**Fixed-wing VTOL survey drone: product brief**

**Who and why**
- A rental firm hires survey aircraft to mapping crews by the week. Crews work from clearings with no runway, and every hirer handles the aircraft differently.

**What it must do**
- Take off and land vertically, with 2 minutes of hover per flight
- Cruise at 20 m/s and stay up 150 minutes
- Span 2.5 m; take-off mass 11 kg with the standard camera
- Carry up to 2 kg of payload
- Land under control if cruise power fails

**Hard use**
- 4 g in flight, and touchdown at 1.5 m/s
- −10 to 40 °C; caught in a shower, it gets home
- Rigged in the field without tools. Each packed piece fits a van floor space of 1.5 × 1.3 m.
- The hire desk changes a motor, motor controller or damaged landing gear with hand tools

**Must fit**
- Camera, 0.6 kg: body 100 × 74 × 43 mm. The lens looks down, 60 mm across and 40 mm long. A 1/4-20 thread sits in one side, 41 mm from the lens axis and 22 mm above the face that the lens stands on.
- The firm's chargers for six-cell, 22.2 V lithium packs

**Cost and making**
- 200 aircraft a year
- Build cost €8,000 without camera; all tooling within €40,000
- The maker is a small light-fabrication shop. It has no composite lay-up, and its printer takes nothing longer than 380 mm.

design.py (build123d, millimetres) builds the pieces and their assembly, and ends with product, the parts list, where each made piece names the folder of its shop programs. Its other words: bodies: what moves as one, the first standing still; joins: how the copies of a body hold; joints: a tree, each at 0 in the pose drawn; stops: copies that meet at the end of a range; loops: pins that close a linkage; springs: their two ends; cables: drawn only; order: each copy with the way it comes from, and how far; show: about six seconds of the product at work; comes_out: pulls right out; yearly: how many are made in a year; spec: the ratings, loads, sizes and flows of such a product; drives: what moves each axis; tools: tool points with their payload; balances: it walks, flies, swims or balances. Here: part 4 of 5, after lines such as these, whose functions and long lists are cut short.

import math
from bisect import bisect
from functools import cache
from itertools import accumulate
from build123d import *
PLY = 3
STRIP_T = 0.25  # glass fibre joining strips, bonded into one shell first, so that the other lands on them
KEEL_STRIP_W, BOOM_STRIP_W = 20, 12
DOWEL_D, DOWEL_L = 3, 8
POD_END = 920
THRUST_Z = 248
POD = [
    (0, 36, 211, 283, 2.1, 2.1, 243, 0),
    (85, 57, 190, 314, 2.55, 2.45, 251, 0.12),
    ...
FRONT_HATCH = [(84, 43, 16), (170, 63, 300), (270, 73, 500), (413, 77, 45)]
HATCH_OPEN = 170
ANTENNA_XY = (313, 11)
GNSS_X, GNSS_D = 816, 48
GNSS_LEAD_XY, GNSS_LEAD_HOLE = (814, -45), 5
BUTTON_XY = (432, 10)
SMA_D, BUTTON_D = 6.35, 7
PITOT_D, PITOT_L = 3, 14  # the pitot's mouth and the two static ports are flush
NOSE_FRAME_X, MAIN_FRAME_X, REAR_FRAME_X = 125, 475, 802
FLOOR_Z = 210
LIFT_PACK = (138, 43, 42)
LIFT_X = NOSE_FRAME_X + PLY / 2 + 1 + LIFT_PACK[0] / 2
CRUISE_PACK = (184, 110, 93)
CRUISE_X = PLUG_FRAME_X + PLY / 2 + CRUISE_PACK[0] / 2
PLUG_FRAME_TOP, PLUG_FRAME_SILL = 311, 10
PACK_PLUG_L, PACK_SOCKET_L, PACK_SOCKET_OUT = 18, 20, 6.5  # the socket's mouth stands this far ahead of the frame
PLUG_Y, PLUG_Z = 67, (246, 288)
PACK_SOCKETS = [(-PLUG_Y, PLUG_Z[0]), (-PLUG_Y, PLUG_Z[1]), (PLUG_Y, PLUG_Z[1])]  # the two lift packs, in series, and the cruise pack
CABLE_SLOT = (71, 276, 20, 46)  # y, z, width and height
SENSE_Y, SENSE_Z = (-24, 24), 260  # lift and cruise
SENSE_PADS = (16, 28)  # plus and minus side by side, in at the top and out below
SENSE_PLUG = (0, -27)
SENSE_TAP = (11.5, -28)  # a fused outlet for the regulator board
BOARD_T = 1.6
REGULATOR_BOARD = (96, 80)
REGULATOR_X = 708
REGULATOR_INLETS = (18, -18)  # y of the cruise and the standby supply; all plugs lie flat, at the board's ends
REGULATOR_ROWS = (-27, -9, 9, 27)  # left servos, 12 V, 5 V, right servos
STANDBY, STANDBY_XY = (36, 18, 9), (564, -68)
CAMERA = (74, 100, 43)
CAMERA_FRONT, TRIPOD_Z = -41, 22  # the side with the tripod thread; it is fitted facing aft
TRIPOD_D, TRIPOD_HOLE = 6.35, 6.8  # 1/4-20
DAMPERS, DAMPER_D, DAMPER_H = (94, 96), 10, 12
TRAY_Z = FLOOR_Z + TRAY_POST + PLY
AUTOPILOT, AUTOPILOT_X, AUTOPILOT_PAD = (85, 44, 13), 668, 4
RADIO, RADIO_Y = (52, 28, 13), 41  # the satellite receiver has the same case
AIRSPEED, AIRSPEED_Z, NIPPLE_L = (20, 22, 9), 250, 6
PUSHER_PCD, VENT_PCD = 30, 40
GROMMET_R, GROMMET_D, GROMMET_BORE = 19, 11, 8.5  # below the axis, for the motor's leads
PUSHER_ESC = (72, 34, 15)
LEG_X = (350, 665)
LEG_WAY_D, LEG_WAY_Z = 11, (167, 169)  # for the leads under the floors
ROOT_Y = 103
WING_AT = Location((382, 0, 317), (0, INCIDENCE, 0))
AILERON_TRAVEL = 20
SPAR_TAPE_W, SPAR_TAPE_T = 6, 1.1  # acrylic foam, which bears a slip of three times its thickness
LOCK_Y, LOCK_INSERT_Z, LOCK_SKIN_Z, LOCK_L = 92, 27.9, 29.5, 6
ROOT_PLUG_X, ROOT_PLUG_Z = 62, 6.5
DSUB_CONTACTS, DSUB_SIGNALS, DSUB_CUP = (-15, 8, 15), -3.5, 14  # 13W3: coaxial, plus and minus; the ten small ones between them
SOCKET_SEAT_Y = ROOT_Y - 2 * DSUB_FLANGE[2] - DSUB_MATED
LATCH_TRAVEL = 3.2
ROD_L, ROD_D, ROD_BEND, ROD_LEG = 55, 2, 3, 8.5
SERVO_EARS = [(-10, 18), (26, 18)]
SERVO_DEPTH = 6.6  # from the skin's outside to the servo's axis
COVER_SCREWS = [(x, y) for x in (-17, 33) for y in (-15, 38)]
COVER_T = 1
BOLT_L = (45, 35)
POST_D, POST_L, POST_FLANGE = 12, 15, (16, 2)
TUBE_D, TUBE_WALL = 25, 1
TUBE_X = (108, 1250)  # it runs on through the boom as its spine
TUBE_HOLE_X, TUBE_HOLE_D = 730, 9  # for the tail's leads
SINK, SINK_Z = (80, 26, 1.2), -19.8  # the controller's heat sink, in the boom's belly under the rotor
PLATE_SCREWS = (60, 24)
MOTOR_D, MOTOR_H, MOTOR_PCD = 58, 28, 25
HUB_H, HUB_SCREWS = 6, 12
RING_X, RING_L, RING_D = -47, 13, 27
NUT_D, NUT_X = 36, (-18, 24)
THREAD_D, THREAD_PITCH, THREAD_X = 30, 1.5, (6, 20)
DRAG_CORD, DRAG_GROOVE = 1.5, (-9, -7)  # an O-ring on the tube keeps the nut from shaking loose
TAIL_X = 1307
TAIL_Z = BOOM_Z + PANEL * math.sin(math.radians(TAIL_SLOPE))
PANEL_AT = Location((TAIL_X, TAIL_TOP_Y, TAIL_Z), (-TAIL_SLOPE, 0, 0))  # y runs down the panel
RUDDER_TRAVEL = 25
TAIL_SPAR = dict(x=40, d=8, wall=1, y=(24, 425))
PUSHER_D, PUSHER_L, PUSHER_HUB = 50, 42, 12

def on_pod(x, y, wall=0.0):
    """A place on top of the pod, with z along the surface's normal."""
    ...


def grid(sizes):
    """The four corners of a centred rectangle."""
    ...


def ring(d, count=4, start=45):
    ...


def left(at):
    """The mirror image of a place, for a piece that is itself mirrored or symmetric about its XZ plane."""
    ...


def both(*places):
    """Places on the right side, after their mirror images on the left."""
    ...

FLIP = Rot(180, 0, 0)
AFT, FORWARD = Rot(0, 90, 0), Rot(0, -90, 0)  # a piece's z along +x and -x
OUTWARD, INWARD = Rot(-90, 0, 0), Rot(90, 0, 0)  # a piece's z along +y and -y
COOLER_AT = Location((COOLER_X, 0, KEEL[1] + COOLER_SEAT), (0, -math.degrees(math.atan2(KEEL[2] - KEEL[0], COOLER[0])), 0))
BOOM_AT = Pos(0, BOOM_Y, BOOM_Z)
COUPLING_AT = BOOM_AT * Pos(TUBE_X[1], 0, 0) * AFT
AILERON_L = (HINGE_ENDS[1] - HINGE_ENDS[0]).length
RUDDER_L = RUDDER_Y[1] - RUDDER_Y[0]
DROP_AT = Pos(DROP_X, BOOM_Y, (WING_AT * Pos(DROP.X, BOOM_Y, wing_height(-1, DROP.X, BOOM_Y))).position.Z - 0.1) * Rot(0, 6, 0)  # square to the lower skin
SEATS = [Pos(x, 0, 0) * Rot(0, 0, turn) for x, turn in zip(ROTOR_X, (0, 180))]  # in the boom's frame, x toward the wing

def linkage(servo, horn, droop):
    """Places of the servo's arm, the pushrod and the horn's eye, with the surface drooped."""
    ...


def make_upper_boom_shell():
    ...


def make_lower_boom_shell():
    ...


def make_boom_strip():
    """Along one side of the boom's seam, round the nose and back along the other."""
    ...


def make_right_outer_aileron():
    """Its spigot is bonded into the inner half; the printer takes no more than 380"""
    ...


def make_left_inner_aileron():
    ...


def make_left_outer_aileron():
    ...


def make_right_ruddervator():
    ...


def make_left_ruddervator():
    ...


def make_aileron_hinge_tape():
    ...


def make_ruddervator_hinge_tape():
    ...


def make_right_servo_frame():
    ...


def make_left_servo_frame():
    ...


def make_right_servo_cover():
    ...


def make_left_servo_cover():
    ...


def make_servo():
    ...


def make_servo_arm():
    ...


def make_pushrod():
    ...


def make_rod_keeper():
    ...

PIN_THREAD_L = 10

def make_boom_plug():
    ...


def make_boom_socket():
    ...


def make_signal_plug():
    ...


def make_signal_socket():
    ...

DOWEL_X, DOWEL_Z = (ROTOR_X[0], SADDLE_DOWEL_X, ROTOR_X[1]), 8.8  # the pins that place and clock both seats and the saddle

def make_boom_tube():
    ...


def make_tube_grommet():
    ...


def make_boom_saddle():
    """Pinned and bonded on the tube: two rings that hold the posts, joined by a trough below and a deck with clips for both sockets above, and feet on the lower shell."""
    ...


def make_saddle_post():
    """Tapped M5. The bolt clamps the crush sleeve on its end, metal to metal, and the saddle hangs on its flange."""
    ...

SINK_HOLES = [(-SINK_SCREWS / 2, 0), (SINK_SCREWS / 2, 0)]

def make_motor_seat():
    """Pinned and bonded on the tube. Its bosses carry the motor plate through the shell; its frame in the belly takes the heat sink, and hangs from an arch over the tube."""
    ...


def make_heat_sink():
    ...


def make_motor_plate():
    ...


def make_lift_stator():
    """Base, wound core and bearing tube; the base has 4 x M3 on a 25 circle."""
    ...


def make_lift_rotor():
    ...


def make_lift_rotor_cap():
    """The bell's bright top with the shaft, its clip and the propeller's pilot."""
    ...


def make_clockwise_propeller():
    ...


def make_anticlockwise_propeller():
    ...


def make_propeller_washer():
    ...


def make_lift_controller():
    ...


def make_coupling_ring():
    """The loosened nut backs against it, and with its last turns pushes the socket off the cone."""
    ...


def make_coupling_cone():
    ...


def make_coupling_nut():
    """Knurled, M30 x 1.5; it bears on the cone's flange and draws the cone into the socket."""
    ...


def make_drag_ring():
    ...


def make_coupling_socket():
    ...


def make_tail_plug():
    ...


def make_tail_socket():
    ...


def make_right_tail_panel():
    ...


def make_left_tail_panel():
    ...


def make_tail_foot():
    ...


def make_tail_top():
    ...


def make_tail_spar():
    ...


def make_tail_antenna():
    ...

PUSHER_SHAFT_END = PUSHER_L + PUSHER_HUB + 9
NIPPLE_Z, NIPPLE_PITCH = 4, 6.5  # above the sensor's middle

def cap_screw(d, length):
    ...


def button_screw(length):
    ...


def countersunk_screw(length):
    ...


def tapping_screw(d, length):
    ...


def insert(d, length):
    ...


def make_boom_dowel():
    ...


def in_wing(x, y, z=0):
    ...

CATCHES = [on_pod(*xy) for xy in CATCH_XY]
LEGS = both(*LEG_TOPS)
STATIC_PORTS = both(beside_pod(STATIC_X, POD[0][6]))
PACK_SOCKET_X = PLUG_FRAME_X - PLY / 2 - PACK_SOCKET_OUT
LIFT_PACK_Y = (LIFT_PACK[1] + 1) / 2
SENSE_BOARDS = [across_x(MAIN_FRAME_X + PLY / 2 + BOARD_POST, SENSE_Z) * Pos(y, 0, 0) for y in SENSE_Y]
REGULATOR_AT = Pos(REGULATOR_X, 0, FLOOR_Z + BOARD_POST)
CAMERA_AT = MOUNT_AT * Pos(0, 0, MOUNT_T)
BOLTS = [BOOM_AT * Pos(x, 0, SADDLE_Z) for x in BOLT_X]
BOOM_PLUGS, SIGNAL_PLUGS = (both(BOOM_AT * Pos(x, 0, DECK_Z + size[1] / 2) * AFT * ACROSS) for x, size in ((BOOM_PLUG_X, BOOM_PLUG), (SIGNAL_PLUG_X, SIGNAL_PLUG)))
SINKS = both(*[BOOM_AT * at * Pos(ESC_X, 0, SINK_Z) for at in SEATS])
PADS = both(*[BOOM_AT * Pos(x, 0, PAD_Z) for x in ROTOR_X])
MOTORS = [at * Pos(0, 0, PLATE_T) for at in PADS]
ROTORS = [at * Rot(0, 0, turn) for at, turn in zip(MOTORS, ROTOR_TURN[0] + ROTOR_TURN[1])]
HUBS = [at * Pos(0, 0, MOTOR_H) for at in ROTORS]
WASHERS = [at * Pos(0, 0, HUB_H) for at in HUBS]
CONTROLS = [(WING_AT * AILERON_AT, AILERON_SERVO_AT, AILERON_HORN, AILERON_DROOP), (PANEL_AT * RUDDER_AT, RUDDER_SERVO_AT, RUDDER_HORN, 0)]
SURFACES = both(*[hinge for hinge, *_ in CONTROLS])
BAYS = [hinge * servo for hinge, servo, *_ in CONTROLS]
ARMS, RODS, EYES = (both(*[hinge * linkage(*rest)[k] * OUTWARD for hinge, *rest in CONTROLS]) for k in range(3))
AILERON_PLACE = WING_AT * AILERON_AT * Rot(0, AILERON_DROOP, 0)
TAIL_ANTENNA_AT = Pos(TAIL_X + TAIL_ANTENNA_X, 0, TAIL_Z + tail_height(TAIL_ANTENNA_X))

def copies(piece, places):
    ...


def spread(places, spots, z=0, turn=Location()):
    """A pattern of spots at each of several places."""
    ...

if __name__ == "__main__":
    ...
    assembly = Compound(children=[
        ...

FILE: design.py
        AILERON_PLACE * make_right_outer_aileron(),  # Right outer aileron-1
        left(AILERON_PLACE) * make_left_inner_aileron(),  # Left inner aileron-1
        left(AILERON_PLACE) * make_left_outer_aileron(),  # Left outer aileron-1
        SURFACES[3] * make_right_ruddervator(),  # Right ruddervator-1
        SURFACES[1] * make_left_ruddervator(),  # Left ruddervator-1
        *copies(make_aileron_hinge_tape(), both(SURFACES[2] * Pos(0, AILERON_L / 2, 0))),  # Aileron hinge tape
        *copies(make_ruddervator_hinge_tape(), both(SURFACES[3] * Pos(0, RUDDER_L / 2, 0))),  # Ruddervator hinge tape
        BAYS[0] * make_right_servo_frame(),  # Right servo frame-1
        left(BAYS[0]) * make_left_servo_frame(),  # Left servo frame-1
        *copies(make_right_servo_cover(), BAYS),  # Right servo cover
        *copies(make_left_servo_cover(), map(left, BAYS)),  # Left servo cover
        *copies(tapping_screw(2.2, 6.5), both(*spread(BAYS, COVER_SCREWS, -SERVO_DEPTH - COVER_T, FLIP))),  # Cover screw
        *copies(make_servo(), both(*[at * OUTWARD for at in BAYS])),  # Servo
        *copies(tapping_screw(2.2, 6.5), both(*spread(BAYS, SERVO_EARS, -1, FLIP))),  # Servo screw
        *copies(make_servo_arm(), [at * Rot(0, 0, turn) for at, turn in zip(ARMS, (-90, -90, 90, 90))]),  # Servo arm
        *copies(make_pushrod(), RODS),  # Pushrod
        *copies(make_rod_keeper(), spread(RODS, [(0, 0), (ROD_L, 0)], -2.3)),  # Rod keeper

        *copies(make_upper_boom_shell(), both(BOOM_AT)),  # Upper boom shell
        *copies(make_lower_boom_shell(), both(BOOM_AT)),  # Lower boom shell
        *copies(make_boom_strip(), both(BOOM_AT)),  # Boom strip
        *copies(make_boom_tube(), both(BOOM_AT * Pos(TUBE_X[0], 0, 0) * AFT)),  # Boom tube
        *copies(make_tube_grommet(), both(BOOM_AT * Pos(TUBE_HOLE_X, 0, TUBE_D / 2) * FLIP)),  # Tube grommet
        *copies(make_boom_saddle(), both(BOOM_AT)),  # Boom saddle
        *copies(make_saddle_post(), [at * FLIP for at in both(*BOLTS)]),  # Saddle post
        *copies(make_boom_dowel(), both(*[BOOM_AT * Pos(x, 0, DOWEL_Z) for x in DOWEL_X])),  # Boom dowel
        *copies(make_boom_socket(), BOOM_PLUGS),  # Boom socket
        *copies(make_boom_plug(), BOOM_PLUGS),  # Boom plug
        *copies(make_signal_socket(), SIGNAL_PLUGS),  # Signal socket
        *copies(make_signal_plug(), SIGNAL_PLUGS),  # Signal plug
        *copies(make_lift_controller(), SINKS),  # Lift controller
        *copies(make_heat_sink(), SINKS),  # Heat sink
        *copies(tapping_screw(2.2, 6.5), spread(SINKS, SINK_HOLES, -SINK[2], FLIP)),  # Heat sink screw
        *copies(make_motor_seat(), both(*[BOOM_AT * at for at in SEATS])),  # Motor seat
        *copies(insert(3, 4), spread(PADS, grid(PLATE_SCREWS))),  # Seat insert
        *copies(make_motor_plate(), PADS),  # Motor plate
        *copies(button_screw(8), spread(MOTORS, grid(PLATE_SCREWS))),  # Plate screw
        *copies(countersunk_screw(8), spread(PADS, ring(MOTOR_PCD), 0.04, FLIP)),  # Motor screw
        *copies(make_lift_stator(), MOTORS),  # Lift stator
        *copies(make_lift_rotor(), ROTORS),  # Lift rotor
        *copies(make_lift_rotor_cap(), ROTORS),  # Lift rotor cap
        *copies(make_clockwise_propeller(), HUBS[::3]),  # Clockwise propeller
        *copies(make_anticlockwise_propeller(), HUBS[1:3]),  # Anticlockwise propeller
        *copies(make_propeller_washer(), WASHERS),  # Propeller washer
        *copies(cap_screw(3, 12), spread(WASHERS, ring(HUB_SCREWS, 2, 0), 2)),  # Propeller screw

        *copies(make_coupling_ring(), both(COUPLING_AT * Pos(0, 0, RING_X))),  # Coupling ring
        *copies(make_coupling_cone(), both(COUPLING_AT)),  # Coupling cone
        *copies(make_coupling_nut(), both(COUPLING_AT)),  # Coupling nut
        *copies(make_drag_ring(), both(COUPLING_AT * Pos(0, 0, sum(DRAG_GROOVE) / 2))),  # Drag ring
        *copies(make_coupling_socket(), both(COUPLING_AT)),  # Coupling socket
        *copies(make_tail_plug(), both(COUPLING_AT)),  # Tail plug
        *copies(make_tail_socket(), both(COUPLING_AT)),  # Tail socket
        PANEL_AT * make_right_tail_panel(),  # Right tail panel-1
        left(PANEL_AT) * make_left_tail_panel(),  # Left tail panel-1
        *copies(make_tail_foot(), [left(PANEL_AT) * FLIP, PANEL_AT]),  # Tail foot
        Pos(TAIL_X, 0, TAIL_Z) * make_tail_top(),  # Tail top-1
        *copies(make_tail_spar(), both(PANEL_AT * Pos(TAIL_SPAR["x"], TAIL_SPAR["y"][0], 0) * OUTWARD)),  # Tail spar
        TAIL_ANTENNA_AT * make_tail_antenna(),  # Tail antenna-1
    ])


# ---------------------------------------------------------------- the product

SIDES = {1: "Left", 2: "Right"}  # by copy number
ROTOR_NAMES = ["front left rotor", "rear left rotor", "front right rotor", "rear right rotor"]
PROPELLERS = ["Clockwise propeller-1", "Anticlockwise propeller-1", "Anticlockwise propeller-2", "Clockwise propeller-2"]
SURFACE_NAMES = ["left aileron", "left ruddervator", "right aileron", "right ruddervator"]
SURFACE_PIECES = [[f"{side} {piece}-1" for piece in pieces] for side in SIDES.values() for pieces in (("inner aileron", "outer aileron"), ("ruddervator",))]
TAPES = ["Aileron hinge tape-1", "Ruddervator hinge tape-1", "Aileron hinge tape-2", "Ruddervator hinge tape-2"]
RIBS = ["Root rib", "Sleeve rib", "Boom rib", "Aileron rib", "Servo rib", "Outer rib", "Tip rib"]
FRAMES = ["Nose bulkhead-1", "Main bulkhead-1", "Rear bulkhead-1", "Plug frame-1", "Battery floor-1", "Rear floor-1"]
POD_STRIPS = ["Front keel strip-1", "Rear keel strip-1", "Crown strip-1"]
NOSE_STRIPS = {n: [f"{side} {third} nose strip-1" for third in ("inner", "middle", "outer")] for n, side in SIDES.items()}
PACK_PAIRS = [(f"{kind} plug-{n}", f"{kind} socket-{n}") for kind, n in (("Lift", 1), ("Lift", 2), ("Cruise", 1))]
LEG_TUBES = ["Leg-1", "Rear leg-1", "Leg-2", "Rear leg-2"]
LEG_COVERS = ["Leg cover-1", "Rear leg cover-1", "Leg cover-2", "Rear leg cover-2"]
LEG_MOUNTS = ["Front leg mount-1", "Rear leg mount-1"]
X, Y, Z = Vector(1, 0, 0), Vector(0, 1, 0), Vector(0, 0, 1)


def xyz(v, digits=3):
    return [round(c, digits) + 0.0 for c in (v.position if isinstance(v, Location) else v)]


def way(at, local=Z):
    """A direction of a place, in the product's frame."""
    return (at * Pos(local)).position - at.position


def run(name, group, count=1):
    """The names of the copies in one of several equal groups, counted from 1."""
    return [f"{name}-{(group - 1) * count + k + 1}" for k in range(count)]


def made(names, material, finish=None, **more):
    return {name: {"folder": name.lower().replace(" ", "_"), "material": material, "finish": finish or material, **more} for name in names}


def bought(names, what, grams=None, finish=None, material=None, **more):
    given = {"grams": grams, "finish": finish, "material": material}
    return {name: {"bought": what, **{key: value for key, value in given.items() if value}, **more} for name in names.split(", ")}


def carbon(names, what, grams):
    return bought(names, f"carbon fibre {what}", grams, "#1c1c1e plastic", "carbon fibre")


def glass(names, width, length):
    """A straight strip, drawn as it lies bonded in its seam."""
    return bought(names, f"glass fibre joining strip {width} x {STRIP_T} x {length}", round(0.0018 * width * STRIP_T * length, 1), "white plastic", "glass fibre", flexible=True)


def stainless(names, what):
    return bought(names, what, finish="stainless steel 304", material="stainless steel 304")


def threads(male, d, pitch, z0, z1, spots=((0, 0),)):
    return [{"male": male, "d": d, "pitch": pitch, "from": xyz((x, y, z0)), "to": xyz((x, y, z1))} for x, y in spots]


WHITE, BLACK, ANODISED = "#eceaf0 paint", "black plastic", "black anodised"
LIFT_MOTOR = "brushless outrunner motor 5014, 230 rpm/V, 44.4 V, 1400 W, with two ball bearings"
PUSHER_MOTOR = "brushless outrunner motor 4120, 450 rpm/V, 22.2 V, 1200 W, with two ball bearings and a left-hand M8 shaft"
WING_SERVO = "digital wing servo 30 x 10, 7.4 V, 0.8 N m, metal gears, ball bearing and potentiometer"

PIECES = {
    **made([f"{side} {piece}" for side in SIDES.values() for piece in ("pod shell", "upper wing skin", "lower wing skin")], "ABS", WHITE),
    **made(["Upper boom shell", "Lower boom shell"], "ABS", WHITE),
    **made([f"{side} {piece}" for side in SIDES.values() for piece in ("inner aileron", "outer aileron", "ruddervator", "tail panel", "servo cover")], "PA12", WHITE),
    **made(["Tail foot", "Tail top", "Front hatch", "Rear hatch", "Pusher mount"], "PA12", WHITE),
    **made([strip[:-2] for n in SIDES for strip in NOSE_STRIPS[n]], "PA12", "light grey plastic"),
    **made(["Rear web"], "ABS", "white plastic"),
    **made([f"{side} {piece}" for side in SIDES.values() for piece in ("root block", "servo frame")], "PA12", "light grey plastic"),
    **made(["Front hatch frame", "Rear hatch frame", "Catch pad", "Front leg mount", "Rear leg mount", "Board carrier", "Avionics frame", "Boom rib", "Boom saddle", "Motor seat", "Controller frame"], "PA12", "light grey plastic"),
    **made([frame[:-2] for frame in FRAMES] + [rib for rib in RIBS if rib != "Boom rib"] + ["Pack stop", "Avionics tray", "Spar web", "Root doubler"], "plywood"),
    **made(["Sleeve stop", "Main sleeve stop"], "foam", "dark grey foam"),
    **made(["Firewall", "Wing latch", "Motor plate", "Camera mount"], "aluminium 5052-H32", ANODISED),
    **made(["Front crush sleeve", "Rear crush sleeve", "Coupling ring", "Leg socket", "Leg plug"], "aluminium 6061-T6"),
    **made(["Saddle post"], "aluminium 7075-T6", threads=threads(False, 5, 0.8, 0, POST_L)),
    **made(["Heat sink", "Pusher heat sink"], "aluminium 6061-T6"),
    **made(["Coupling cone"], "aluminium 7075-T6", ANODISED),
    **made(["Coupling nut"], "aluminium 7075-T6", ANODISED, threads=threads(False, THREAD_D, THREAD_PITCH, NUT_X[1], THREAD_X[0])),
    **made(["Coupling socket"], "aluminium 7075-T6", ANODISED, threads=threads(True, THREAD_D, THREAD_PITCH, *THREAD_X)),
    **made(["Latch pin"], "stainless steel 303", threads=threads(True, 4, 0.7, -PIN_THREAD_L, -2)),
    **made(["Pushrod", "Latch spring"], "stainless steel 304"),
    **made(["Sense board", "Regulator board"], "FR4", "green plastic"),

    **carbon("Main joiner", "tube 25 x 22 x 810", 139),
    **carbon("Rear joiner", "tube 12 x 10 x 510", 27),
    **carbon("Main wing sleeve", "tube 27 x 25.1 x 322", 39),
    **carbon("Rear wing sleeve", "tube 14 x 12.1 x 161", 10),
    **carbon("Main pod sleeve", "tube 27 x 25.1 x 172", 21),
    **carbon("Rear pod sleeve", "tube 14 x 12.1 x 21", 1.3),
    **carbon("Boom tube", "tube 25 x 23 x 1142, with one 9 hole and three 3 holes in line", 133),
    **carbon("Leg", "tube 25 x 23 x 252, with a 3.2 hole in one wall", 29),
    **carbon("Rear leg", "tube 25 x 23 x 303, with a 3.2 hole in one wall", 35),
    **carbon("Tail spar", "tube 8 x 6 x 401", 14),
    **carbon("Upper spar cap, Lower spar cap", "strip 10 x 1 x 1049", 16),
    **bought("Upper spar tape, Lower spar tape", f"double-sided acrylic foam tape {SPAR_TAPE_W} x {SPAR_TAPE_T} x 1049", 5, "light grey foam", "foam"),
    **glass("Boom strip", BOOM_STRIP_W, 1980),
    **glass("Front keel strip", KEEL_STRIP_W, 540),
    **glass("Rear keel strip", KEEL_STRIP_W, 90),
    **glass("Crown strip", KEEL_STRIP_W, 90),
    **bought("Aileron hinge tape", "aramid hinge tape 10 x 0.2 x 540", 1.5, "white plastic", "aramid", flexible=True),
    **bought("Ruddervator hinge tape", "aramid hinge tape 10 x 0.2 x 376", 1, "white plastic", "aramid", flexible=True),
    **bought("Drag ring", f"ORING {TUBE_D}x{DRAG_CORD}"),
    **bought("Tube grommet", "rubber sleeve 7 for a 9 hole", 0.2, "black rubber", "rubber"),
    **bought("Foot", "rubber end cap for 25 tube", 9, "black rubber", "rubber"),
    **bought("Leg cover", "polypropylene foam fairing 78 x 29 x 183, for 25 tube", 5, "light grey foam", "foam"),
    **bought("Rear leg cover", "polypropylene foam fairing 78 x 29 x 234, for 25 tube", 6, "light grey foam", "foam"),
    **bought("Lead grommet", "rubber grommet 8.5 for an 11 hole", 0.3, "black rubber", "rubber"),
    **bought("Deck grommet", "rubber grommet 2.6 for a 5 hole", 0.1, "black rubber", "rubber"),
    **bought("Float bush", "float bush for D-sub, 3.4 x 2.3 x 1.6, flanged", 0.15, "brass C360", "brass C360"),
    **bought("Hinge leaf, Hinge flap", f"nylon hinge 32 x 14, opens {HATCH_OPEN} degrees", 0.4, "white plastic", "PA6"),
    **bought("Thumb screw", "knurled thumb screw M3x12, with nylon patch", 2, "stainless steel 304", threads=threads(True, 3, 0.5, 0, -12)),
    **bought("Rod keeper", "push-on retaining clip for 2 mm rod", 0.1, "stainless steel 304", "stainless steel 304"),
    **bought("Cruise strap", "hook-and-loop strap 20 x 500", 8, "black fabric", "fabric", flexible=True),
    **bought("Lift strap", "hook-and-loop strap 20 x 300", 6, "black fabric", "fabric", flexible=True),
    **bought("Autopilot pad", "self-adhesive damping foam 70 x 38 x 4", 2, "dark grey foam", "foam"),
    **bought("Pack pad", "self-adhesive soft foam 80 x 20 x 10", 1.5, "dark grey foam", "foam"),
    **bought("Camera damper", "rubber damper 10 x 12, M3 both ends", 2, "black rubber", "rubber", threads=threads(False, 3, 0.5, 0, 5) + threads(False, 3, 0.5, DAMPER_H, DAMPER_H - 5)),
    **bought("Camera screw", "knurled camera screw 1/4-20 x 7, head 22, with nylon patch", 14, "stainless steel 304", threads=threads(True, TRIPOD_D, 1.27, 0, -7)),
    **bought("Pitot tube", f"flanged pitot port, 2 mm bore, 3 x {PITOT_L} nipple", 0.3, "aluminium 6061-T6", "aluminium 6061-T6"),
    **bought("Static port", f"flanged static port, 1 mm orifice, 3 x {PITOT_L} nipple", 0.35, "aluminium 6061-T6", "aluminium 6061-T6"),

    **bought("Lift stator", LIFT_MOTOR, 130, ANODISED, "aluminium 6061-T6", threads=threads(False, 3, 0.5, 0, 7, ring(MOTOR_PCD))),
    **bought("Lift rotor", LIFT_MOTOR, 48, ANODISED, "aluminium 6061-T6"),
    **bought("Lift rotor cap", LIFT_MOTOR, 22, "aluminium 6061-T6", threads=threads(False, 3, 0.5, MOTOR_H, MOTOR_H - 5, ring(HUB_SCREWS, 2, 0))),
    **bought("Pusher stator", PUSHER_MOTOR, 190, ANODISED, "aluminium 6061-T6", threads=threads(False, 4, 0.7, 0, 7, ring(PUSHER_PCD))),
    **bought("Pusher rotor", PUSHER_MOTOR, 110, ANODISED, "aluminium 6061-T6", threads=threads(True, 8, 1.25, PUSHER_SHAFT_END, PUSHER_L + 6)),
    **carbon("Clockwise propeller", "propeller 17 x 5.8, clockwise", 28),
    **carbon("Anticlockwise propeller", "propeller 17 x 5.8, anticlockwise", 28),
    **carbon("Pusher propeller", "propeller 15 x 8", 36),
    **bought("Propeller washer", "propeller clamp plate 20, 4 pilot, 2 x M3 at 12", 1.5, ANODISED, "aluminium 6061-T6"),
    **bought("Spinner nut", "spinner nut M8 left-hand, 28 across", 16, ANODISED, "aluminium 6061-T6", threads=threads(False, 8, 1.25, 0, 12)),
    **bought("Servo", WING_SERVO, 23, "dark grey plastic"),
    **bought("Servo arm", WING_SERVO, 2, BLACK),
    **bought("Lift controller", "brushless speed controller 12S, 40 A, sensorless, with electric brake and a heat spreader", 30, "dark blue plastic"),
    **bought("Pusher controller", "brushless speed controller 6S, 80 A, sensorless, with electric brake, a heat spreader and a current limit, set to 57 A", 65, "dark blue plastic"),
    **bought("Cruise pack", "lithium battery pack 6S, 22.2 V, 38.5 Ah, with fuse, protection, thermistor and a webbing handle", 3800, "#2f5fa8 plastic"),
    **bought("Lift pack", "lithium polymer battery pack 6S, 22.2 V, 3.7 Ah, 45 C, with fuse, protection and thermistor", 500, "#8a8d92 plastic"),
    **bought("Lift plug", "QS8-S anti-spark plug with 8 mm contacts, 150 A", 18, BLACK),
    **bought("Lift socket", "QS8 flanged panel socket with 8 mm contacts, 150 A", 17, BLACK),
    **bought("Cruise plug", "XT90-S anti-spark plug", 8, "yellow plastic"),
    **bought("Cruise socket", "XT90 flanged panel socket", 9, "yellow plastic"),
    **bought("Root plug", "D-sub 13W3 plug, with two 70 A contacts, a coaxial one and ten of 5 A", 20, "zinc steel"),
    **bought("Root socket", "D-sub 13W3 float-mount socket, with two 70 A contacts, a coaxial one and ten of 5 A", 22, "zinc steel"),
    **bought("Boom plug", "XT60 plug", 3.5, "yellow plastic"),
    **bought("Boom socket", "XT60 panel socket with two ears", 4.5, "yellow plastic"),
    **bought("Signal plug", "latching mixed plug, 6 pins at 2 mm, 3 A, and a 50 ohm coaxial contact", 1.2, "white plastic"),
    **bought("Signal socket", "latching mixed panel socket with two ears, 6 pins at 2 mm, 3 A, and a 50 ohm coaxial contact", 1.6, "white plastic"),
    **bought("Standby converter", "step-down converter, 20 to 60 V in, 15 V 5 A out", 18, "dark grey plastic"),
    **bought("Tail plug", "keyed round plug 14, 3 pins and a coaxial pin", 4, BLACK),
    **bought("Tail socket", "keyed round socket 14, 3 pins and a coaxial pin", 4, BLACK),
    **bought("Autopilot", "autopilot 5 V, with inertial sensors, barometer and 14 servo outputs", 60, "#d9581c plastic"),
    **bought("Radio", "telemetry and control radio 12 V, 2 W", 30, "dark grey plastic"),
    **bought("Satellite receiver", "RTK satellite receiver 5 V", 25, "dark grey plastic"),
    **bought("Satellite antenna", "multi-band satellite antenna with compass, 48 across", 28, BLACK),
    **bought("Tail antenna", "stub antenna 2.4 GHz", 4, "light grey plastic"),
    **bought("Antenna socket", "SMA bulkhead jack", 4, "brass C360", threads=threads(True, SMA_D, 0.706, 0, -8)),
    **bought("Antenna nut", "SMA nut 1/4-36", 0.5, "brass C360", threads=threads(False, SMA_D, 0.706, 0, -2)),
    **bought("Arming button", "arming and motor stop push button M7, 5 V", 3, "light grey plastic", threads=threads(True, BUTTON_D, 0.75, 0, -8)),
    **bought("Button nut", "panel nut M7x0.75", 0.6, "zinc steel", threads=threads(False, BUTTON_D, 0.75, 0, -2)),
    **bought("Airspeed sensor", "differential pressure sensor 5 V, with a pitot nipple and a static tee", 5, "dark grey plastic"),
    **bought("Camera", "full-frame mapping camera 12 V with 35 mm lens", 600, BLACK,
             threads=[{"male": False, "d": TRIPOD_D, "pitch": 1.27, "from": [CAMERA_FRONT, 0, TRIPOD_Z], "to": [CAMERA_FRONT + 7, 0, TRIPOD_Z]}]),

    **bought("Catch pad screw, Sense board screw, Regulator board screw, Cover screw, Servo screw, Socket screw, Heat sink screw, Pusher sink screw", "TAPPING 2.2x6.5"),
    **bought("Tray screw", "TAPPING 2.9x9.5"),
    **bought("Catch insert, Lock insert, Seat insert, Mount insert, Leg socket insert", "INSERT M3x4"),
    **bought("Frame nut", "ISO10511 M3"),
    **stainless("Frame screw", "ISO7380 M3x10"),
    **stainless("Plug nut", "ISO4032 M3"),
    **stainless("Lock washer", "ISO7089 M3"),
    **stainless("Boom dowel", f"ISO2338 {DOWEL_D}x{DOWEL_L}"),
    **bought("Pin nut", "ISO10511 M4"),
    **stainless("Stop pin", "ISO2338 3x12"),
    # These screws go in with medium thread locker
    **stainless("Motor screw", "ISO10642 M3x8"),
    **stainless("Propeller screw", "ISO4762 M3x12"),
    **stainless("Pusher screw", "ISO4762 M4x8"),
    # These are undone in use or lie against ABS, and have a nylon patch instead
    **stainless("Front boom bolt", f"ISO4762 M5x{BOLT_L[0]}"),
    **stainless("Rear boom bolt", f"ISO4762 M5x{BOLT_L[1]}"),
    **stainless("Plate screw, Plug screw, Leg screw", "ISO7380 M3x8"),
    **stainless("Firewall screw", "ISO4762 M3x8"),
    **stainless("Lock screw", f"ISO4762 M3x{LOCK_L}"),
    **stainless("Lower damper screw, Upper damper screw, Leg socket screw", "ISO4762 M3x6"),
}


def joined(how, first, *others):
    return [[first, other, how] for other in others]


def pod_joins():
    shells = [f"{side} pod shell-1" for side in SIDES.values()]
    glued = [
        shells, ("Main bulkhead-1", "Battery floor-1", "Rear floor-1", "Board carrier-1"), ("Nose bulkhead-1", "Battery floor-1"),
        ("Rear floor-1", "Rear bulkhead-1", LEG_MOUNTS[1], "Avionics frame-1"), ("Battery floor-1", LEG_MOUNTS[0], "Pack stop-1", "Plug frame-1"), ("Firewall-1", "Lead grommet-3"),
        *[(shell, *FRAMES, *LEG_MOUNTS, *POD_STRIPS, "Pusher mount-1", "Controller frame-1", "Front hatch frame-1", "Rear hatch frame-1", "Pitot tube-1", f"Static port-{n}", f"Hinge leaf-{n}") for n, shell in enumerate(shells, 1)],
        ("Rear bulkhead-1", "Pusher mount-1"), (shells[0], "Deck grommet-1"),
        *[(leg, f"Foot-{n}", f"Leg plug-{n}", LEG_COVERS[n - 1]) for n, leg in enumerate(LEG_TUBES, 1)],
        ("Rear hatch-1", *run("Hinge flap", 1, 2)), ("Tail top-1", "Tail antenna-1"), ("Pack stop-1", "Pack pad-1"),
        ("Pusher heat sink-1", "Pusher controller-1"),  # with thermal adhesive
        # These are stuck on with foam tape, and peel off to be changed
        ("Satellite antenna-1", *shells), ("Nose bulkhead-1", "Airspeed sensor-1"), ("Rear floor-1", "Standby converter-1"),
        ("Avionics tray-1", "Autopilot pad-1", "Radio-1", "Satellite receiver-1"), ("Autopilot pad-1", "Autopilot-1"),
    ]
    return [
        *[join for group in glued for join in joined("glue", *group)],
        *joined("press", "Front hatch frame-1", "Catch insert-1"), *joined("press", "Rear hatch frame-1", "Catch insert-2"),  # these and the mounts' are knurled inserts, melted in
        *joined("press", "Pusher mount-1", *run("Mount insert", 1, 4)),
        *[join for n in range(1, 5) for join in joined("press", LEG_MOUNTS[1 - n % 2], *run("Leg socket insert", n, 2))],
        *joined("tie", "Cruise pack-1", *run("Cruise strap", 1, 2)), *joined("tie", "Lift strap-1", *run("Lift pack", 1, 2)),  # closed by hook and loop
        *joined("tie", "Battery floor-1", *run("Cruise strap", 1, 2), "Lift strap-1"),
        *[[*pair, "press"] for pair in PACK_PAIRS],  # held by their sprung contacts and pulled by hand
    ]


def side_joins(n):
    """Sleeves are bonded in a jig on their joiners, and the tail's plugs with their flats down and the tail on, so that they line up."""
    side, of = SIDES[n], lambda *names: [f"{name}-{n}" for name in names]
    upper, lower, block, panel = (f"{side} {piece}-1" for piece in ("upper wing skin", "lower wing skin", "root block", "tail panel"))
    aileron, with_skins = SURFACE_PIECES[2 * n - 2], [*NOSE_STRIPS[n], *of(RIBS[0], *RIBS[2:], "Rear web"), *run("Root doubler", n, 2)]
    glued = [
        (block, f"{side} pod shell-1", "Main pod sleeve-1", *of("Rear pod sleeve", "Stop pin")),
        (lower, upper, *with_skins, f"{side} servo frame-1", *of("Lower spar tape", "Lead grommet")), (upper, *with_skins, *of("Upper spar tape", "Aileron hinge tape")),
        of("Upper spar cap", "Upper spar tape"), of("Lower spar cap", "Lower spar tape"),
        of("Spar web", "Upper spar cap", "Lower spar cap", *RIBS[1:3]), of("Main wing sleeve", "Main sleeve stop", *RIBS[1:3]), of("Rear wing sleeve", "Sleeve stop", RIBS[1]),
        (*of("Root rib"), f"Root doubler-{2 * n - 1}", *run("Plug nut", n, 2)), run("Root doubler", n, 2), of("Boom rib", "Front crush sleeve", "Rear crush sleeve"), aileron, (*of("Aileron hinge tape"), *aileron),
        (*of("Boom tube", "Tube grommet", "Boom saddle", "Coupling ring", "Coupling cone", "Upper boom shell", "Lower boom shell"), *run("Motor seat", n, 2), *run("Boom dowel", n, 3)),
        (*of("Upper boom shell", "Lower boom shell", "Boom strip"), *run("Motor seat", n, 2)), (*of("Lower boom shell", "Boom strip", "Boom saddle"), *run("Motor seat", n, 2)),
        (*of("Boom saddle"), *run("Saddle post", n, 2)),
        *zip(run("Heat sink", n, 2), run("Lift controller", n, 2)),  # with thermal adhesive
        of("Coupling cone", "Tail plug"), of("Coupling socket", "Tail socket"),
        (panel, "Tail top-1", *of("Tail foot", "Tail spar", "Ruddervator hinge tape")), of("Tail foot", "Coupling socket", "Tail spar"),
        (f"{side} ruddervator-1", *of("Ruddervator hinge tape")),
    ]
    return [
        *[join for group in glued for join in joined("glue", *group)],
        *joined("press", block, *of("Lock insert")),  # this and the seats' are knurled inserts, melted in
        *joined("snap", *of("Boom saddle", "Boom socket", "Signal socket")),
        *[[*of(f"{kind} plug", f"{kind} socket"), "press"] for kind in ("Boom", "Signal")],  # held by their sprung contacts and pulled by hand
        *[join for k in (2 * n - 1, 2 * n) for join in joined("press", f"Motor seat-{k}", *run("Seat insert", k, 4)) + joined("clamp", f"Pushrod-{k}", *run("Rod keeper", k, 2))],
    ]


def hinge(name, on, moves, at, axis, **more):
    return {"name": name, "type": "hinge", "on": on, "moves": moves, "at": xyz(at), "axis": xyz(axis, 6), **more}


def arm_angle(control, droop):
    _, servo, horn, drawn = control
    return round(linkage(servo, horn, droop)[0].orientation.Y - linkage(servo, horn, drawn)[0].orientation.Y, 1)


def control_joints(k):
    """Servo, pushrod and surface. Positive is trailing edge down."""
    name, control, travel = SURFACE_NAMES[k], CONTROLS[k % 2], (AILERON_TRAVEL, RUDDER_TRAVEL)[k % 2]
    axis = way(SURFACES[k], Y)
    return [
        hinge(f"{name} servo", "airframe", f"{name} arm", ARMS[k], axis, range=[arm_angle(control, end) for end in (-travel, travel)]),
        hinge(f"{name} rod", f"{name} arm", f"{name} rod", RODS[k], axis),
        hinge(name, "airframe", name, SURFACES[k], axis, range=[end - control[3] for end in (-travel, travel)], flexes=TAPES[k]),
    ]


def put(names, coming=None, travel=20, **more):
    step = {"put": names.split(", ") if isinstance(names, str) else names, **more}
    return {**step, "from": xyz(coming, 6), "travel": travel} if coming else step


def group(name, steps, coming=None, travel=20, **more):
    return [{"group": name, "steps": steps}, put(f"@{name}", coming, travel, **more)]


def control_steps(k):
    """Hinges a control surface on, and fits its servo, pushrod and cover."""
    n, hinge_at, bay = k + 1, SURFACES[k], both(*BAYS)[k]
    cover, sideways = f"{SIDES[k // 2 + 1]} servo cover-{k % 2 + 1}", way(RODS[k])
    inner, *outer = SURFACE_PIECES[k]
    return [
        put(TAPES[k], way(hinge_at, X)),
        *(group(SURFACE_NAMES[k], [put(inner), put(outer, way(hinge_at, Y * (k - 1)))], way(hinge_at, X), 70) if outer else [put(inner, way(hinge_at, X), 70)]),
        put(f"Servo-{n}, Servo arm-{n}", -way(bay), 30),
        put(run("Servo screw", n, 2), -way(bay)),
        put(f"Pushrod-{n}", sideways, 10),
        put(run("Rod keeper", n, 2), -sideways, 5),
        put(cover, -way(bay), 25),
        put(run("Cover screw", n, 4), -way(bay)),
    ]


def shell_steps(n):
    side, out = SIDES[n], Y * (2 * n - 3)
    block = [put(f"{side} root block-1"), put(f"Lock insert-{n}, Latch spring-{n}", way(WING_AT), 40), put(f"Root socket-{n}, Rear pod sleeve-{n}", out, 25),
             put(run("Float bush", n, 2), out), put(run("Socket screw", n, 2), out)]
    button = on_pod(*BUTTON_XY)
    return [
        put(f"{side} pod shell-1"),
        put(f"Static port-{n}", -way(STATIC_PORTS[n - 1]), 5),
        *group(f"{side.lower()} root", block, path=[xyz(out * -17), [0, 0, -30], xyz(out * -110)]),
        put(f"Wing latch-{n}", way(WING_AT), 40),
        put(f"Stop pin-{n}", out),
        *([put(POD_STRIPS, -out), put("Arming button-1", way(button)), put("Button nut-1", -way(button), 15)] if n == 2 else [put("Deck grommet-1", way(on_pod(*GNSS_LEAD_XY)))]),
    ]


def boom_steps(n):
    front, rear = 2 * n - 1, 2 * n
    seat = lambda k: [put(f"Motor seat-{k}"), put(run("Seat insert", k, 4), Z)]
    motor = lambda k: [put(f"Motor plate-{k}"), put(f"Lift stator-{k}, Lift rotor-{k}, Lift rotor cap-{k}", Z), put(run("Motor screw", k, 4), -Z)]
    controller = lambda k: [put(f"Heat sink-{k}"), put(f"Lift controller-{k}", Z)]
    return [
        put(f"Boom tube-{n}"),
        *group(f"saddle {n}", [put(f"Boom saddle-{n}"), put(run("Saddle post", n, 2), -Z, 50)], -X, 540),
        *group(f"seat {front}", seat(front), -X, 120),
        *group(f"seat {rear}", seat(rear), X, 390),
        put(run("Boom dowel", n, 3), Z),
        put(f"Tube grommet-{n}", Z),
        put(f"Coupling ring-{n}", X, 60),
        *group(f"nut {n}", [put(f"Coupling nut-{n}"), put(f"Drag ring-{n}", X, 40)], X, 30),
        *group(f"cone {n}", [put(f"Coupling cone-{n}"), put(f"Tail plug-{n}", X)], X, 60),
        *group(f"lower shell {n}", [put(f"Lower boom shell-{n}"), put(f"Boom strip-{n}", Z)], -Z, 35),  # the feeds are taped along the tube first
        put(f"Upper boom shell-{n}", Z, 40),
        put(f"Boom socket-{n}, Signal socket-{n}", Z),
        put(f"Boom plug-{n}, Signal plug-{n}", path=[[-10, 0, 0], [0, 0, 30]]),  # on the wing's pigtails, before the boom is offered up
        *[step for k in (front, rear) for step in (*group(f"motor {k}", motor(k), Z), put(run("Plate screw", k, 4), Z),
                                                   *group(f"controller {k}", controller(k), -Z), put(run("Heat sink screw", k, 2), -Z))],  # plugged up outside its window
    ]

def wing_steps(n):
    """Bonded at room temperature. ABS grows 0.09 mm/m a degree more than carbon, so the skins are fast to the spar and the sleeves only at the boom rib.
    Elsewhere they ride on foam tape, and their ribs slide: at -10 degrees C the spar's end slips 1.6, and the skins carry under 2 MPa."""
    side, out, up = SIDES[n], Y * (2 * n - 3), way(WING_AT)
    root = [put(f"Root rib-{n}"), put(f"Latch pin-{n}, Root plug-{n}", -out), put([f"Pin nut-{n}", *run("Plug nut", n, 2)], out), put(run("Plug screw", n, 2), -out)]
    return [
        put(f"{side} lower wing skin-1"),
        put([*NOSE_STRIPS[n], f"Rear web-{n}", f"{side} servo frame-1"], up),
        *group(f"root rib {n}", root, up, 30),
        *[put(doubler, path=[xyz(out * 10), xyz(up * 45)]) for doubler in run("Root doubler", n, 2)],  # skin and rear web place them, and the sleeves line up their holes while the glue is wet
        put(f"Lower spar tape-{n}", up),
        put(f"Lower spar cap-{n}", up),
        put([f"{rib}-{n}" for rib in RIBS[1:]], up, 40),
        put(f"Lead grommet-{n}", -way(DROP_AT)),
        put(f"Spar web-{n}", up, 45),
        put(f"Upper spar cap-{n}", up),
        put(f"Upper spar tape-{n}", up),
        put(f"Main wing sleeve-{n}, Rear wing sleeve-{n}", -out, 330),
        put(f"Sleeve stop-{n}, Main sleeve stop-{n}", out, 25),
        put(f"{side} upper wing skin-1", up, 40),
        put(f"Front crush sleeve-{n}, Rear crush sleeve-{n}", Z, 40),
        *control_steps(2 * n - 2),
        *group(f"{side.lower()} boom", boom_steps(n), -Z, 30),
        put(f"Front boom bolt-{n}, Rear boom bolt-{n}", Z, 50),
    ]


def panel_steps(n):
    down = way(both(PANEL_AT * OUTWARD)[n - 1])
    return [
        put(f"{SIDES[n]} tail panel-1"),
        put(f"Tail foot-{n}", down),
        put(f"Tail spar-{n}", -down, 440),
        *group(f"socket {n}", [put(f"Coupling socket-{n}"), put(f"Tail socket-{n}", -X, 40)], -X, 40),
        *control_steps(2 * n - 1),
    ]


def hatch_steps(n, *fittings):
    up = way(CATCHES[n - 1])
    return [put(f"{('Front', 'Rear')[n - 1]} hatch-1"), put(f"Catch pad-{n}", -up), put(run("Catch pad screw", n, 4), up), *fittings]


ANTENNA_WAY = way(on_pod(*ANTENNA_XY))
ORDER = [
    put("Main bulkhead-1"),
    put("Battery floor-1", -X, 25),
    put("Rear floor-1, Board carrier-1", X),
    put("Nose bulkhead-1", -X),
    put("Rear bulkhead-1", X),
    put("Airspeed sensor-1", -X),
    put(LEG_MOUNTS, -Z),
    *[put(run("Leg socket insert", n, 2), -way(at), 60) for n, at in enumerate(LEGS, 1)],
    put(["Pack stop-1", "Plug frame-1", "Avionics frame-1", "Standby converter-1", *run("Camera damper", 1, 4)], Z),
    put([socket for _, socket in PACK_PAIRS] + ["Pack pad-1"], -X, 25),
    put(run("Frame screw", 1, 6), -X),
    put(run("Frame nut", 1, 6), X),
    put(run("Lower damper screw", 1, 4), -Z),
    put(run("Sense board", 1, 2), X),
    put(run("Sense board screw", 1, 4), X),
    *group("right shell", shell_steps(2), Y, 110),
    put("Main pod sleeve-1", -Y, 200),
    *group("front frame", [put("Front hatch frame-1"), put("Catch insert-1", way(CATCHES[0]), 6)], -Y, 180),
    *group("rear frame", [put("Rear hatch frame-1"), put("Catch insert-2", way(CATCHES[1]), 6)], -Y, 180),
    *group("mount", [put("Pusher mount-1"), put(run("Mount insert", 1, 4), X)], -Y, 80),
    put("Controller frame-1, Pitot tube-1", -Y, 80),
    *group("left shell", shell_steps(1), -Y, 110),
    *group("pusher", [put("Firewall-1"), put("Pusher stator-1, Pusher rotor-1", X), put(["Lead grommet-3", *run("Pusher screw", 1, 4)], -X)], X),  # plugged up outside the cone
    put(run("Firewall screw", 1, 4), X, 70),
    *group("cooler", [put("Pusher heat sink-1"), put("Pusher controller-1", way(COOLER_AT))], -way(COOLER_AT), 30),  # plugged up outside its window
    put(run("Pusher sink screw", 1, 4), -way(COOLER_AT)),
    put("Satellite antenna-1", way(on_pod(GNSS_X, 0))),
    *[step for n, at in enumerate(LEGS, 1) for step in (
        put(f"Leg socket-{n}", -way(at), 65),
        put(run("Leg socket screw", n, 2), -way(at), 80),
        *group(f"leg {n}", [put(LEG_TUBES[n - 1]), put(f"Leg plug-{n}", way(at), 75), put(LEG_COVERS[n - 1], -way(at), 240), put(f"Foot-{n}", -way(at))], -way(at), 80),
        put(f"Leg screw-{n}", -way(at, X)))],
    put("Camera mount-1", path=[[0, 0, 25], [20, 0, 0], [0, 0, 140]]),
    put(run("Upper damper screw", 1, 4), Z, 130),
    put("Regulator board-1", path=[[0, 0, 40], [-20, 0, 0], [0, 0, 100]]),
    put(run("Regulator board screw", 1, 4), Z, 130),
    *group("tray", [put("Avionics tray-1"), put("Autopilot pad-1, Radio-1, Satellite receiver-1", Z), put("Autopilot-1", Z)],
           path=[[0, 0, 32], [-15, 0, 0], [0, 0, 100]]),
    put(run("Tray screw", 1, 4), Z, 100),
    put(run("Lock washer", 1, 2), way(WING_AT), 12),
    put(run("Lock screw", 1, 2), way(WING_AT), 12),
    put("Camera-1", Z, 170),
    put("Camera screw-1", path=[[8, 0, 0], [0, 0, 130]]),
    put("Cruise pack-1", path=[[0, 0, PLUG_FRAME_SILL + 1], [-90, 0, 0], [0, 0, 160]]),
    put(run("Cruise strap", 1, 2), in_place="threaded"),  # the straps stay in the floor's slots, and are only closed over the packs
    put("Lift pack-1, Lift pack-2", path=[[0, 0, PLUG_FRAME_SILL + 1], [2, 0, 0], [0, 0, 160]]),
    put("Lift strap-1", in_place="threaded"),
    put("Main joiner-1, Rear joiner-1", Y, 520),
    *[step for n in SIDES for step in group(f"{SIDES[n].lower()} wing", wing_steps(n), Y * (2 * n - 3), 320, aside={f"Wing latch-{n}": xyz(way(WING_AT) * -LATCH_TRAVEL)})],
    *group("tail", [put("Tail top-1"), put("Tail antenna-1", Z),
                    *[step for n in SIDES for step in group(f"{SIDES[n].lower()} panel", panel_steps(n), way(both(PANEL_AT * OUTWARD)[n - 1]), 30)]], X, 30),
    *[put(plug, path=[[-14, 0, 0], [0, math.copysign(16, -y), 0], [0, 0, 130]]) for (plug, _), (y, _) in zip(PACK_PAIRS, PACK_SOCKETS)],
    *group("front hatch", hatch_steps(1, put("Antenna socket-1", ANTENNA_WAY), put("Antenna nut-1", -ANTENNA_WAY, 10)), path=[[7, 0, 4.2], [0, 0, 70]],
           turn={"at": xyz(on_pod(FRONT_HATCH[0][0], 0)), "axis": [0, -1, 0], "angle": 4}),
    *group("rear hatch", hatch_steps(2), Z, 50),
    *[put(f"Hinge leaf-{n}, Hinge flap-{n}", Z) for n in SIDES],
    *[put(f"Thumb screw-{n}", way(at)) for n, at in enumerate(CATCHES, 1)],
    put(PROPELLERS, Z),
    put(run("Propeller washer", 1, 4), Z),
    put(run("Propeller screw", 1, 8), Z),
    put("Pusher propeller-1", X, 30),
    put("Spinner nut-1", X),
]


def rounded(corners, radius):
    """Points and directions along straight runs with their corners rounded."""
    corners = [c.position if isinstance(c, Location) else Vector(c) for c in corners]
    runs = [b - a for a, b in zip(corners, corners[1:])]
    wanted = [0, *(radius * math.tan(math.radians(a.get_angle(b)) / 2) for a, b in zip(runs, runs[1:])), 0]
    room = [1, *(min(1, r.length / (a + b + 1e-9)) for r, a, b in zip(runs, wanted, wanted[1:])), 1]
    cut = [t * min(room[k], room[k + 1]) for k, t in enumerate(wanted)]
    points = []
    for k, along in enumerate(r.normalized() for r in runs):
        for point in (corners[k] + along * cut[k], corners[k + 1] - along * cut[k + 1]):
            if not points or (point - points[-1][0]).length > 0.5:
                points.append((point, along))
    return points


def cable(d, colour, points, side):
    flip = lambda v: (v.X, side * v.Y, v.Z)
    return {"d": d, "finish": f"{colour} rubber", "through": [["airframe", xyz(flip(point), 2), xyz(flip(along))] for point, along in points]}


def lead(d, colour, *corners, side=1):
    return [cable(d, colour, rounded(corners, 4 * d), side)]


def phases(d, *corners, side=1):
    """A motor's three leads, bundled."""
    points, across, frames = rounded(corners, 5 * d), Z, []
    for (_, before), (point, along) in zip([points[0], *points], points):
        across -= (before + along) * (across.dot(along) / (1 + before.dot(along)))
        frames.append(Plane(point, across.normalized(), along))
    return [cable(d, colour, [(f.from_local_coords((x, y, 0)), f.z_dir) for f in frames], side) for colour, (x, y) in zip(("red", "yellow", "black"), ring(1.16 * d, 3))]


def in_panel(*points):
    return [PANEL_AT * Pos(p) for p in points]


POLES = {-1: "red", 1: "black"}
PACK_D, POWER_D, FEED_D, HARNESS_D, SIGNAL_D = 5, 4, 2.8, 3, 2  # 10, 12 and 16 AWG in silicone, and sleeved 20 to 26 AWG cores
COAX_D, HOSE_D = 2.5, 4  # RG316, and silicone tube
SENSE_X = SENSE_BOARDS[0].position.X + BOARD_T
SENSE_IN, SENSE_OUT = (SENSE_Z + k * SENSE_PADS[1] / 2 for k in (1, -1))
LOOP_X, LANE_Y = SENSE_X + 20, 60  # where leads turn behind the sense boards, and pass beside the camera
SLOT_Y = CABLE_SLOT[0] - 5, CABLE_SLOT[0] + 5  # the inner and the outer row in the main bulkhead's slots
REGULATOR_Z, OVER_TRAY = REGULATOR_AT.position.Z + BOARD_T + 2.5, TRAY_Z + 33
INLET_X, OUTLET_X = (REGULATOR_X + k * (REGULATOR_BOARD[0] / 2 - 3) for k in (-1, 1))
PILOT_TOP, RADIO_TOP = TRAY_Z + AUTOPILOT_PAD + AUTOPILOT[2], TRAY_Z + RADIO[2]
UNDER_FLOOR = FLOOR_Z - 20
CAMERA_TOP = CAMERA_AT.position.Z + CAMERA[2]
CONTACT_Y = SOCKET_SEAT_Y - DSUB_CUP, ROOT_Y + DSUB_CUP  # the solder cups of the root's socket and plug


def sense_pad(board, pole):
    return SENSE_Y[board] + pole * SENSE_PADS[0] / 2


def on_controller(end, y, out=0):
    """A point on the front (-1) or the rear (1) end of the pusher's controller, or so far out from it."""
    return COOLER_AT * Pos(end * (PUSHER_ESC[0] / 2 + out), y, PUSHER_ESC[2] - 4.5)


def pack_leads(pole):
    """Packs to plugs, sockets to sense boards, and on to the pusher's controller and the regulator board. Plus is the upper pole of each plug."""
    front, back, lower, upper = PACK_SOCKET_X - PACK_PLUG_L, PACK_SOCKET_X + PACK_SOCKET_L, *(z - 5.5 * pole for z in PLUG_Z)
    x = LIFT_X - 32 + 5.5 * pole
    routes = [
        [(x, -LIFT_PACK_Y - LIFT_PACK[1] / 2, lower - 6), (x, -PLUG_Y, lower - 3), (front, -PLUG_Y, lower)],
        [(x, LIFT_PACK_Y, FLOOR_Z + LIFT_PACK[2]), (x, LIFT_PACK_Y, upper), (x + 35, -PLUG_Y, upper), (front, -PLUG_Y, upper)],
        [(CRUISE_X - CRUISE_PACK[0] / 2, 24, upper), (front - 22, 24, upper), (front - 22, PLUG_Y, upper), (front, PLUG_Y, upper)],
    ]
    for board, side, z in ((0, -1, lower if pole > 0 else upper), (1, 1, upper)):
        pad, turn, low = sense_pad(board, pole), LOOP_X + 3 - 3 * pole * side, SENSE_IN - 3 - 3 * pole
        routes.append([(back, side * PLUG_Y, z), (330, side * PLUG_Y, z), (430, side * SLOT_Y[1], low), (turn, side * SLOT_Y[1], low), (turn, pad, SENSE_IN), (SENSE_X, pad, SENSE_IN)])
    if pole > 0:  # puts the two lift packs in series
        routes.append([(back, -PLUG_Y, upper), (back + 17, -PLUG_Y, upper), (back + 17, -PLUG_Y, lower + 11), (back, -PLUG_Y, lower + 11)])
    pad, pair = sense_pad(1, pole), 2.6 * pole
    routes.append([(SENSE_X, pad, SENSE_OUT), (LOOP_X + 2, pad - 6, SENSE_OUT), (LOOP_X + 2, pad - 6, UNDER_FLOOR), (535, 47 + pair, UNDER_FLOOR), (595 + pair, 47 + pair, UNDER_FLOOR - 6),
                   (LEG_X[1] - 38 + pair, pair, LEG_WAY_Z[1]), (LEG_X[1] + 24, pair, LEG_WAY_Z[1]), on_controller(-1, 2 * pair, 6), on_controller(-1, 2 * pair)])

    def tap(board, lane):
        y, z = SENSE_Y[board] + SENSE_TAP[0] + 2.5 * pole, SENSE_Z + SENSE_TAP[1]
        return (SENSE_X, y, z), (LOOP_X + 13, y, z + 1.5 * pole), (LOOP_X + 13, lane, z + 1.5 * pole)

    def inlet(k, lane):
        y = REGULATOR_INLETS[k] + 2.5 * pole
        return (622, lane, REGULATOR_Z - 2 + 1.5 * pole), (622, y, REGULATOR_Z - 2 + 1.5 * pole), (645, y, REGULATOR_Z), (INLET_X, y, REGULATOR_Z)

    standby = [(STANDBY_XY[0] + dx, STANDBY_XY[1] + 2.5 * pole, FLOOR_Z + STANDBY[2] / 2) for dx in (-STANDBY[0] / 2 - 8, -STANDBY[0] / 2, STANDBY[0] / 2)]
    feeds = [[*tap(1, LANE_Y), *inlet(0, LANE_Y)], [standby[2], *inlet(1, STANDBY_XY[1])]]
    return [*(c for route in routes for c in lead(PACK_D, POLES[pole], *route)), *(c for route in feeds for c in lead(FEED_D, POLES[pole], *route)),
            *lead(SIGNAL_D, POLES[pole], *tap(0, STANDBY_XY[1]), *standby[:2])]


def down_to(end, z=OVER_TRAY):
    return (*end[:2], z), end


def hop(start, end, z=OVER_TRAY):
    """From the top of one unit to the top of another."""
    return start, (*start[:2], z), *down_to(end, z)


def to_autopilot(lane, z, x, y):
    """From beside the camera up onto the autopilot."""
    return (612, lane, z), (612, lane, OVER_TRAY), *down_to((x, y, PILOT_TOP))


def from_regulator(y, end, z=OVER_TRAY):
    return (OUTLET_X, y, REGULATOR_Z), (OUTLET_X + 20, y, REGULATOR_Z), (OUTLET_X + 20, y, z), *down_to(end, z)


def from_root(x, lane, z, reach=DSUB_CUP):
    """From a contact of the right root's socket, inward and down, ahead of the main bulkhead."""
    corner = in_wing(ROOT_PLUG_X + x, lane, ROOT_PLUG_Z).position
    return in_wing(ROOT_PLUG_X + x, SOCKET_SEAT_Y - reach, ROOT_PLUG_Z), corner, (corner.X, lane, z)


def pod_leads():
    button, jack, puck, deck = on_pod(*BUTTON_XY), on_pod(*ANTENNA_XY), on_pod(GNSS_X, 0), on_pod(*GNSS_LEAD_XY)
    sensor_x, plug_z, nipple = NOSE_FRAME_X - PLY / 2 - AIRSPEED[2], SENSE_Z + SENSE_PLUG[1], AIRSPEED_Z + NIPPLE_Z
    signals = [
        *[[(SENSE_X, y, plug_z), (LOOP_X - 5, y, plug_z), (LOOP_X - 5, side * (LANE_Y - 3), plug_z + 6), *to_autopilot(side * (LANE_Y - 3), plug_z + 6, 630, side * 6)] for y, side in zip(SENSE_Y, (-1, 1))],
        [(sensor_x + 4, 0, AIRSPEED_Z - AIRSPEED[1] / 2), (sensor_x + 2, 0, 194), (250, 0, 194), *[(LEG_X[0] + k * 40, 0, LEG_WAY_Z[0]) for k in (-1, 1)], (440, 0, 182), (494, 0, 182),
         (494, 0, FLOOR_Z + 4), (494, LANE_Y + 4, FLOOR_Z + 4), *to_autopilot(LANE_Y + 4, FLOOR_Z + 4, 630, 16)],
        [button * Pos(0, 0, -12), button * Pos(0, 0, -23), (418, 72, 321), (418, SLOT_Y[1], 284), (612, SLOT_Y[1], 284), *down_to((642, 16, PILOT_TOP), 280)],
        [jack * Pos(0, 0, -8), jack * Pos(0, 0, -24), (265, 11, 324), (265, -58, 318), (340, -72, 312), (430, -SLOT_Y[1], 284), (612, -SLOT_Y[1], 284), *down_to((660, -RADIO_Y, RADIO_TOP), 280)],
        *[hop((650, side * 16, PILOT_TOP), (650, side * RADIO_Y, RADIO_TOP)) for side in (-1, 1)],
        [on_controller(1, -13), on_controller(1, -13, 8), (788, -17, FLOOR_Z), (784, -18, OVER_TRAY - 4), *down_to((704, -12, PILOT_TOP), OVER_TRAY - 4)],
        hop((642, 0, PILOT_TOP), (590, 36, CAMERA_TOP), 290),
        from_regulator(REGULATOR_ROWS[1] + 1.2, (686, -RADIO_Y, RADIO_TOP)), from_regulator(REGULATOR_ROWS[1] - 1.2, (590, -36, CAMERA_TOP), 282),
        from_regulator(REGULATOR_ROWS[2] - 1.2, (692, 6, PILOT_TOP)), from_regulator(REGULATOR_ROWS[2] + 1.2, (678, RADIO_Y + 8, RADIO_TOP)),
    ]
    tail_coax = [*from_root(DSUB_CONTACTS[0], CABLE_SLOT[0], 288), (612, CABLE_SLOT[0], 288), *down_to((672, RADIO_Y, RADIO_TOP), 284)]
    satellite = [puck * Pos(GNSS_D / 2, 0, 3), puck * Pos(GNSS_D / 2 + 14, 0, 2), on_pod(850, -24) * Pos(0, 0, 3), on_pod(836, -38) * Pos(0, 0, 5), deck * Pos(0, 0, 13), deck * Pos(0, 0, -19),
                 (790, -24, 266), (750, -24, 279), *down_to((688, RADIO_Y, RADIO_TOP), 279)]
    # Each hose rises from its mouth, so that rain runs back out
    hoses = [[(0.5 + PITOT_L, 0, POD[0][6]), (35, 0, POD[0][6]), (62, 0, 275), (78, 0, 275), (96, 0, nipple), (sensor_x - NIPPLE_L, 0, nipple)],
             *[[at * Pos(0, 0, -PITOT_L), at * Pos(0, 0, -PITOT_L - 6), (82, side * NIPPLE_PITCH, nipple), (sensor_x - NIPPLE_L, side * NIPPLE_PITCH, nipple)] for at, side in zip(STATIC_PORTS, (-1, 1))]]
    vent_z = THRUST_Z - GROMMET_R
    return [*(c for route in signals for c in lead(SIGNAL_D, "dark grey", *route)), *lead(COAX_D, "black", *tail_coax, side=-1), *lead(COAX_D, "black", *satellite),
            *(c for route in hoses for c in lead(HOSE_D, "white", *route)),
            *phases(3.8, on_controller(1, 0), on_controller(1, 0, 8), (812, 0, 196), (885, 0, vent_z), (POD_END + 4, 0, vent_z))]
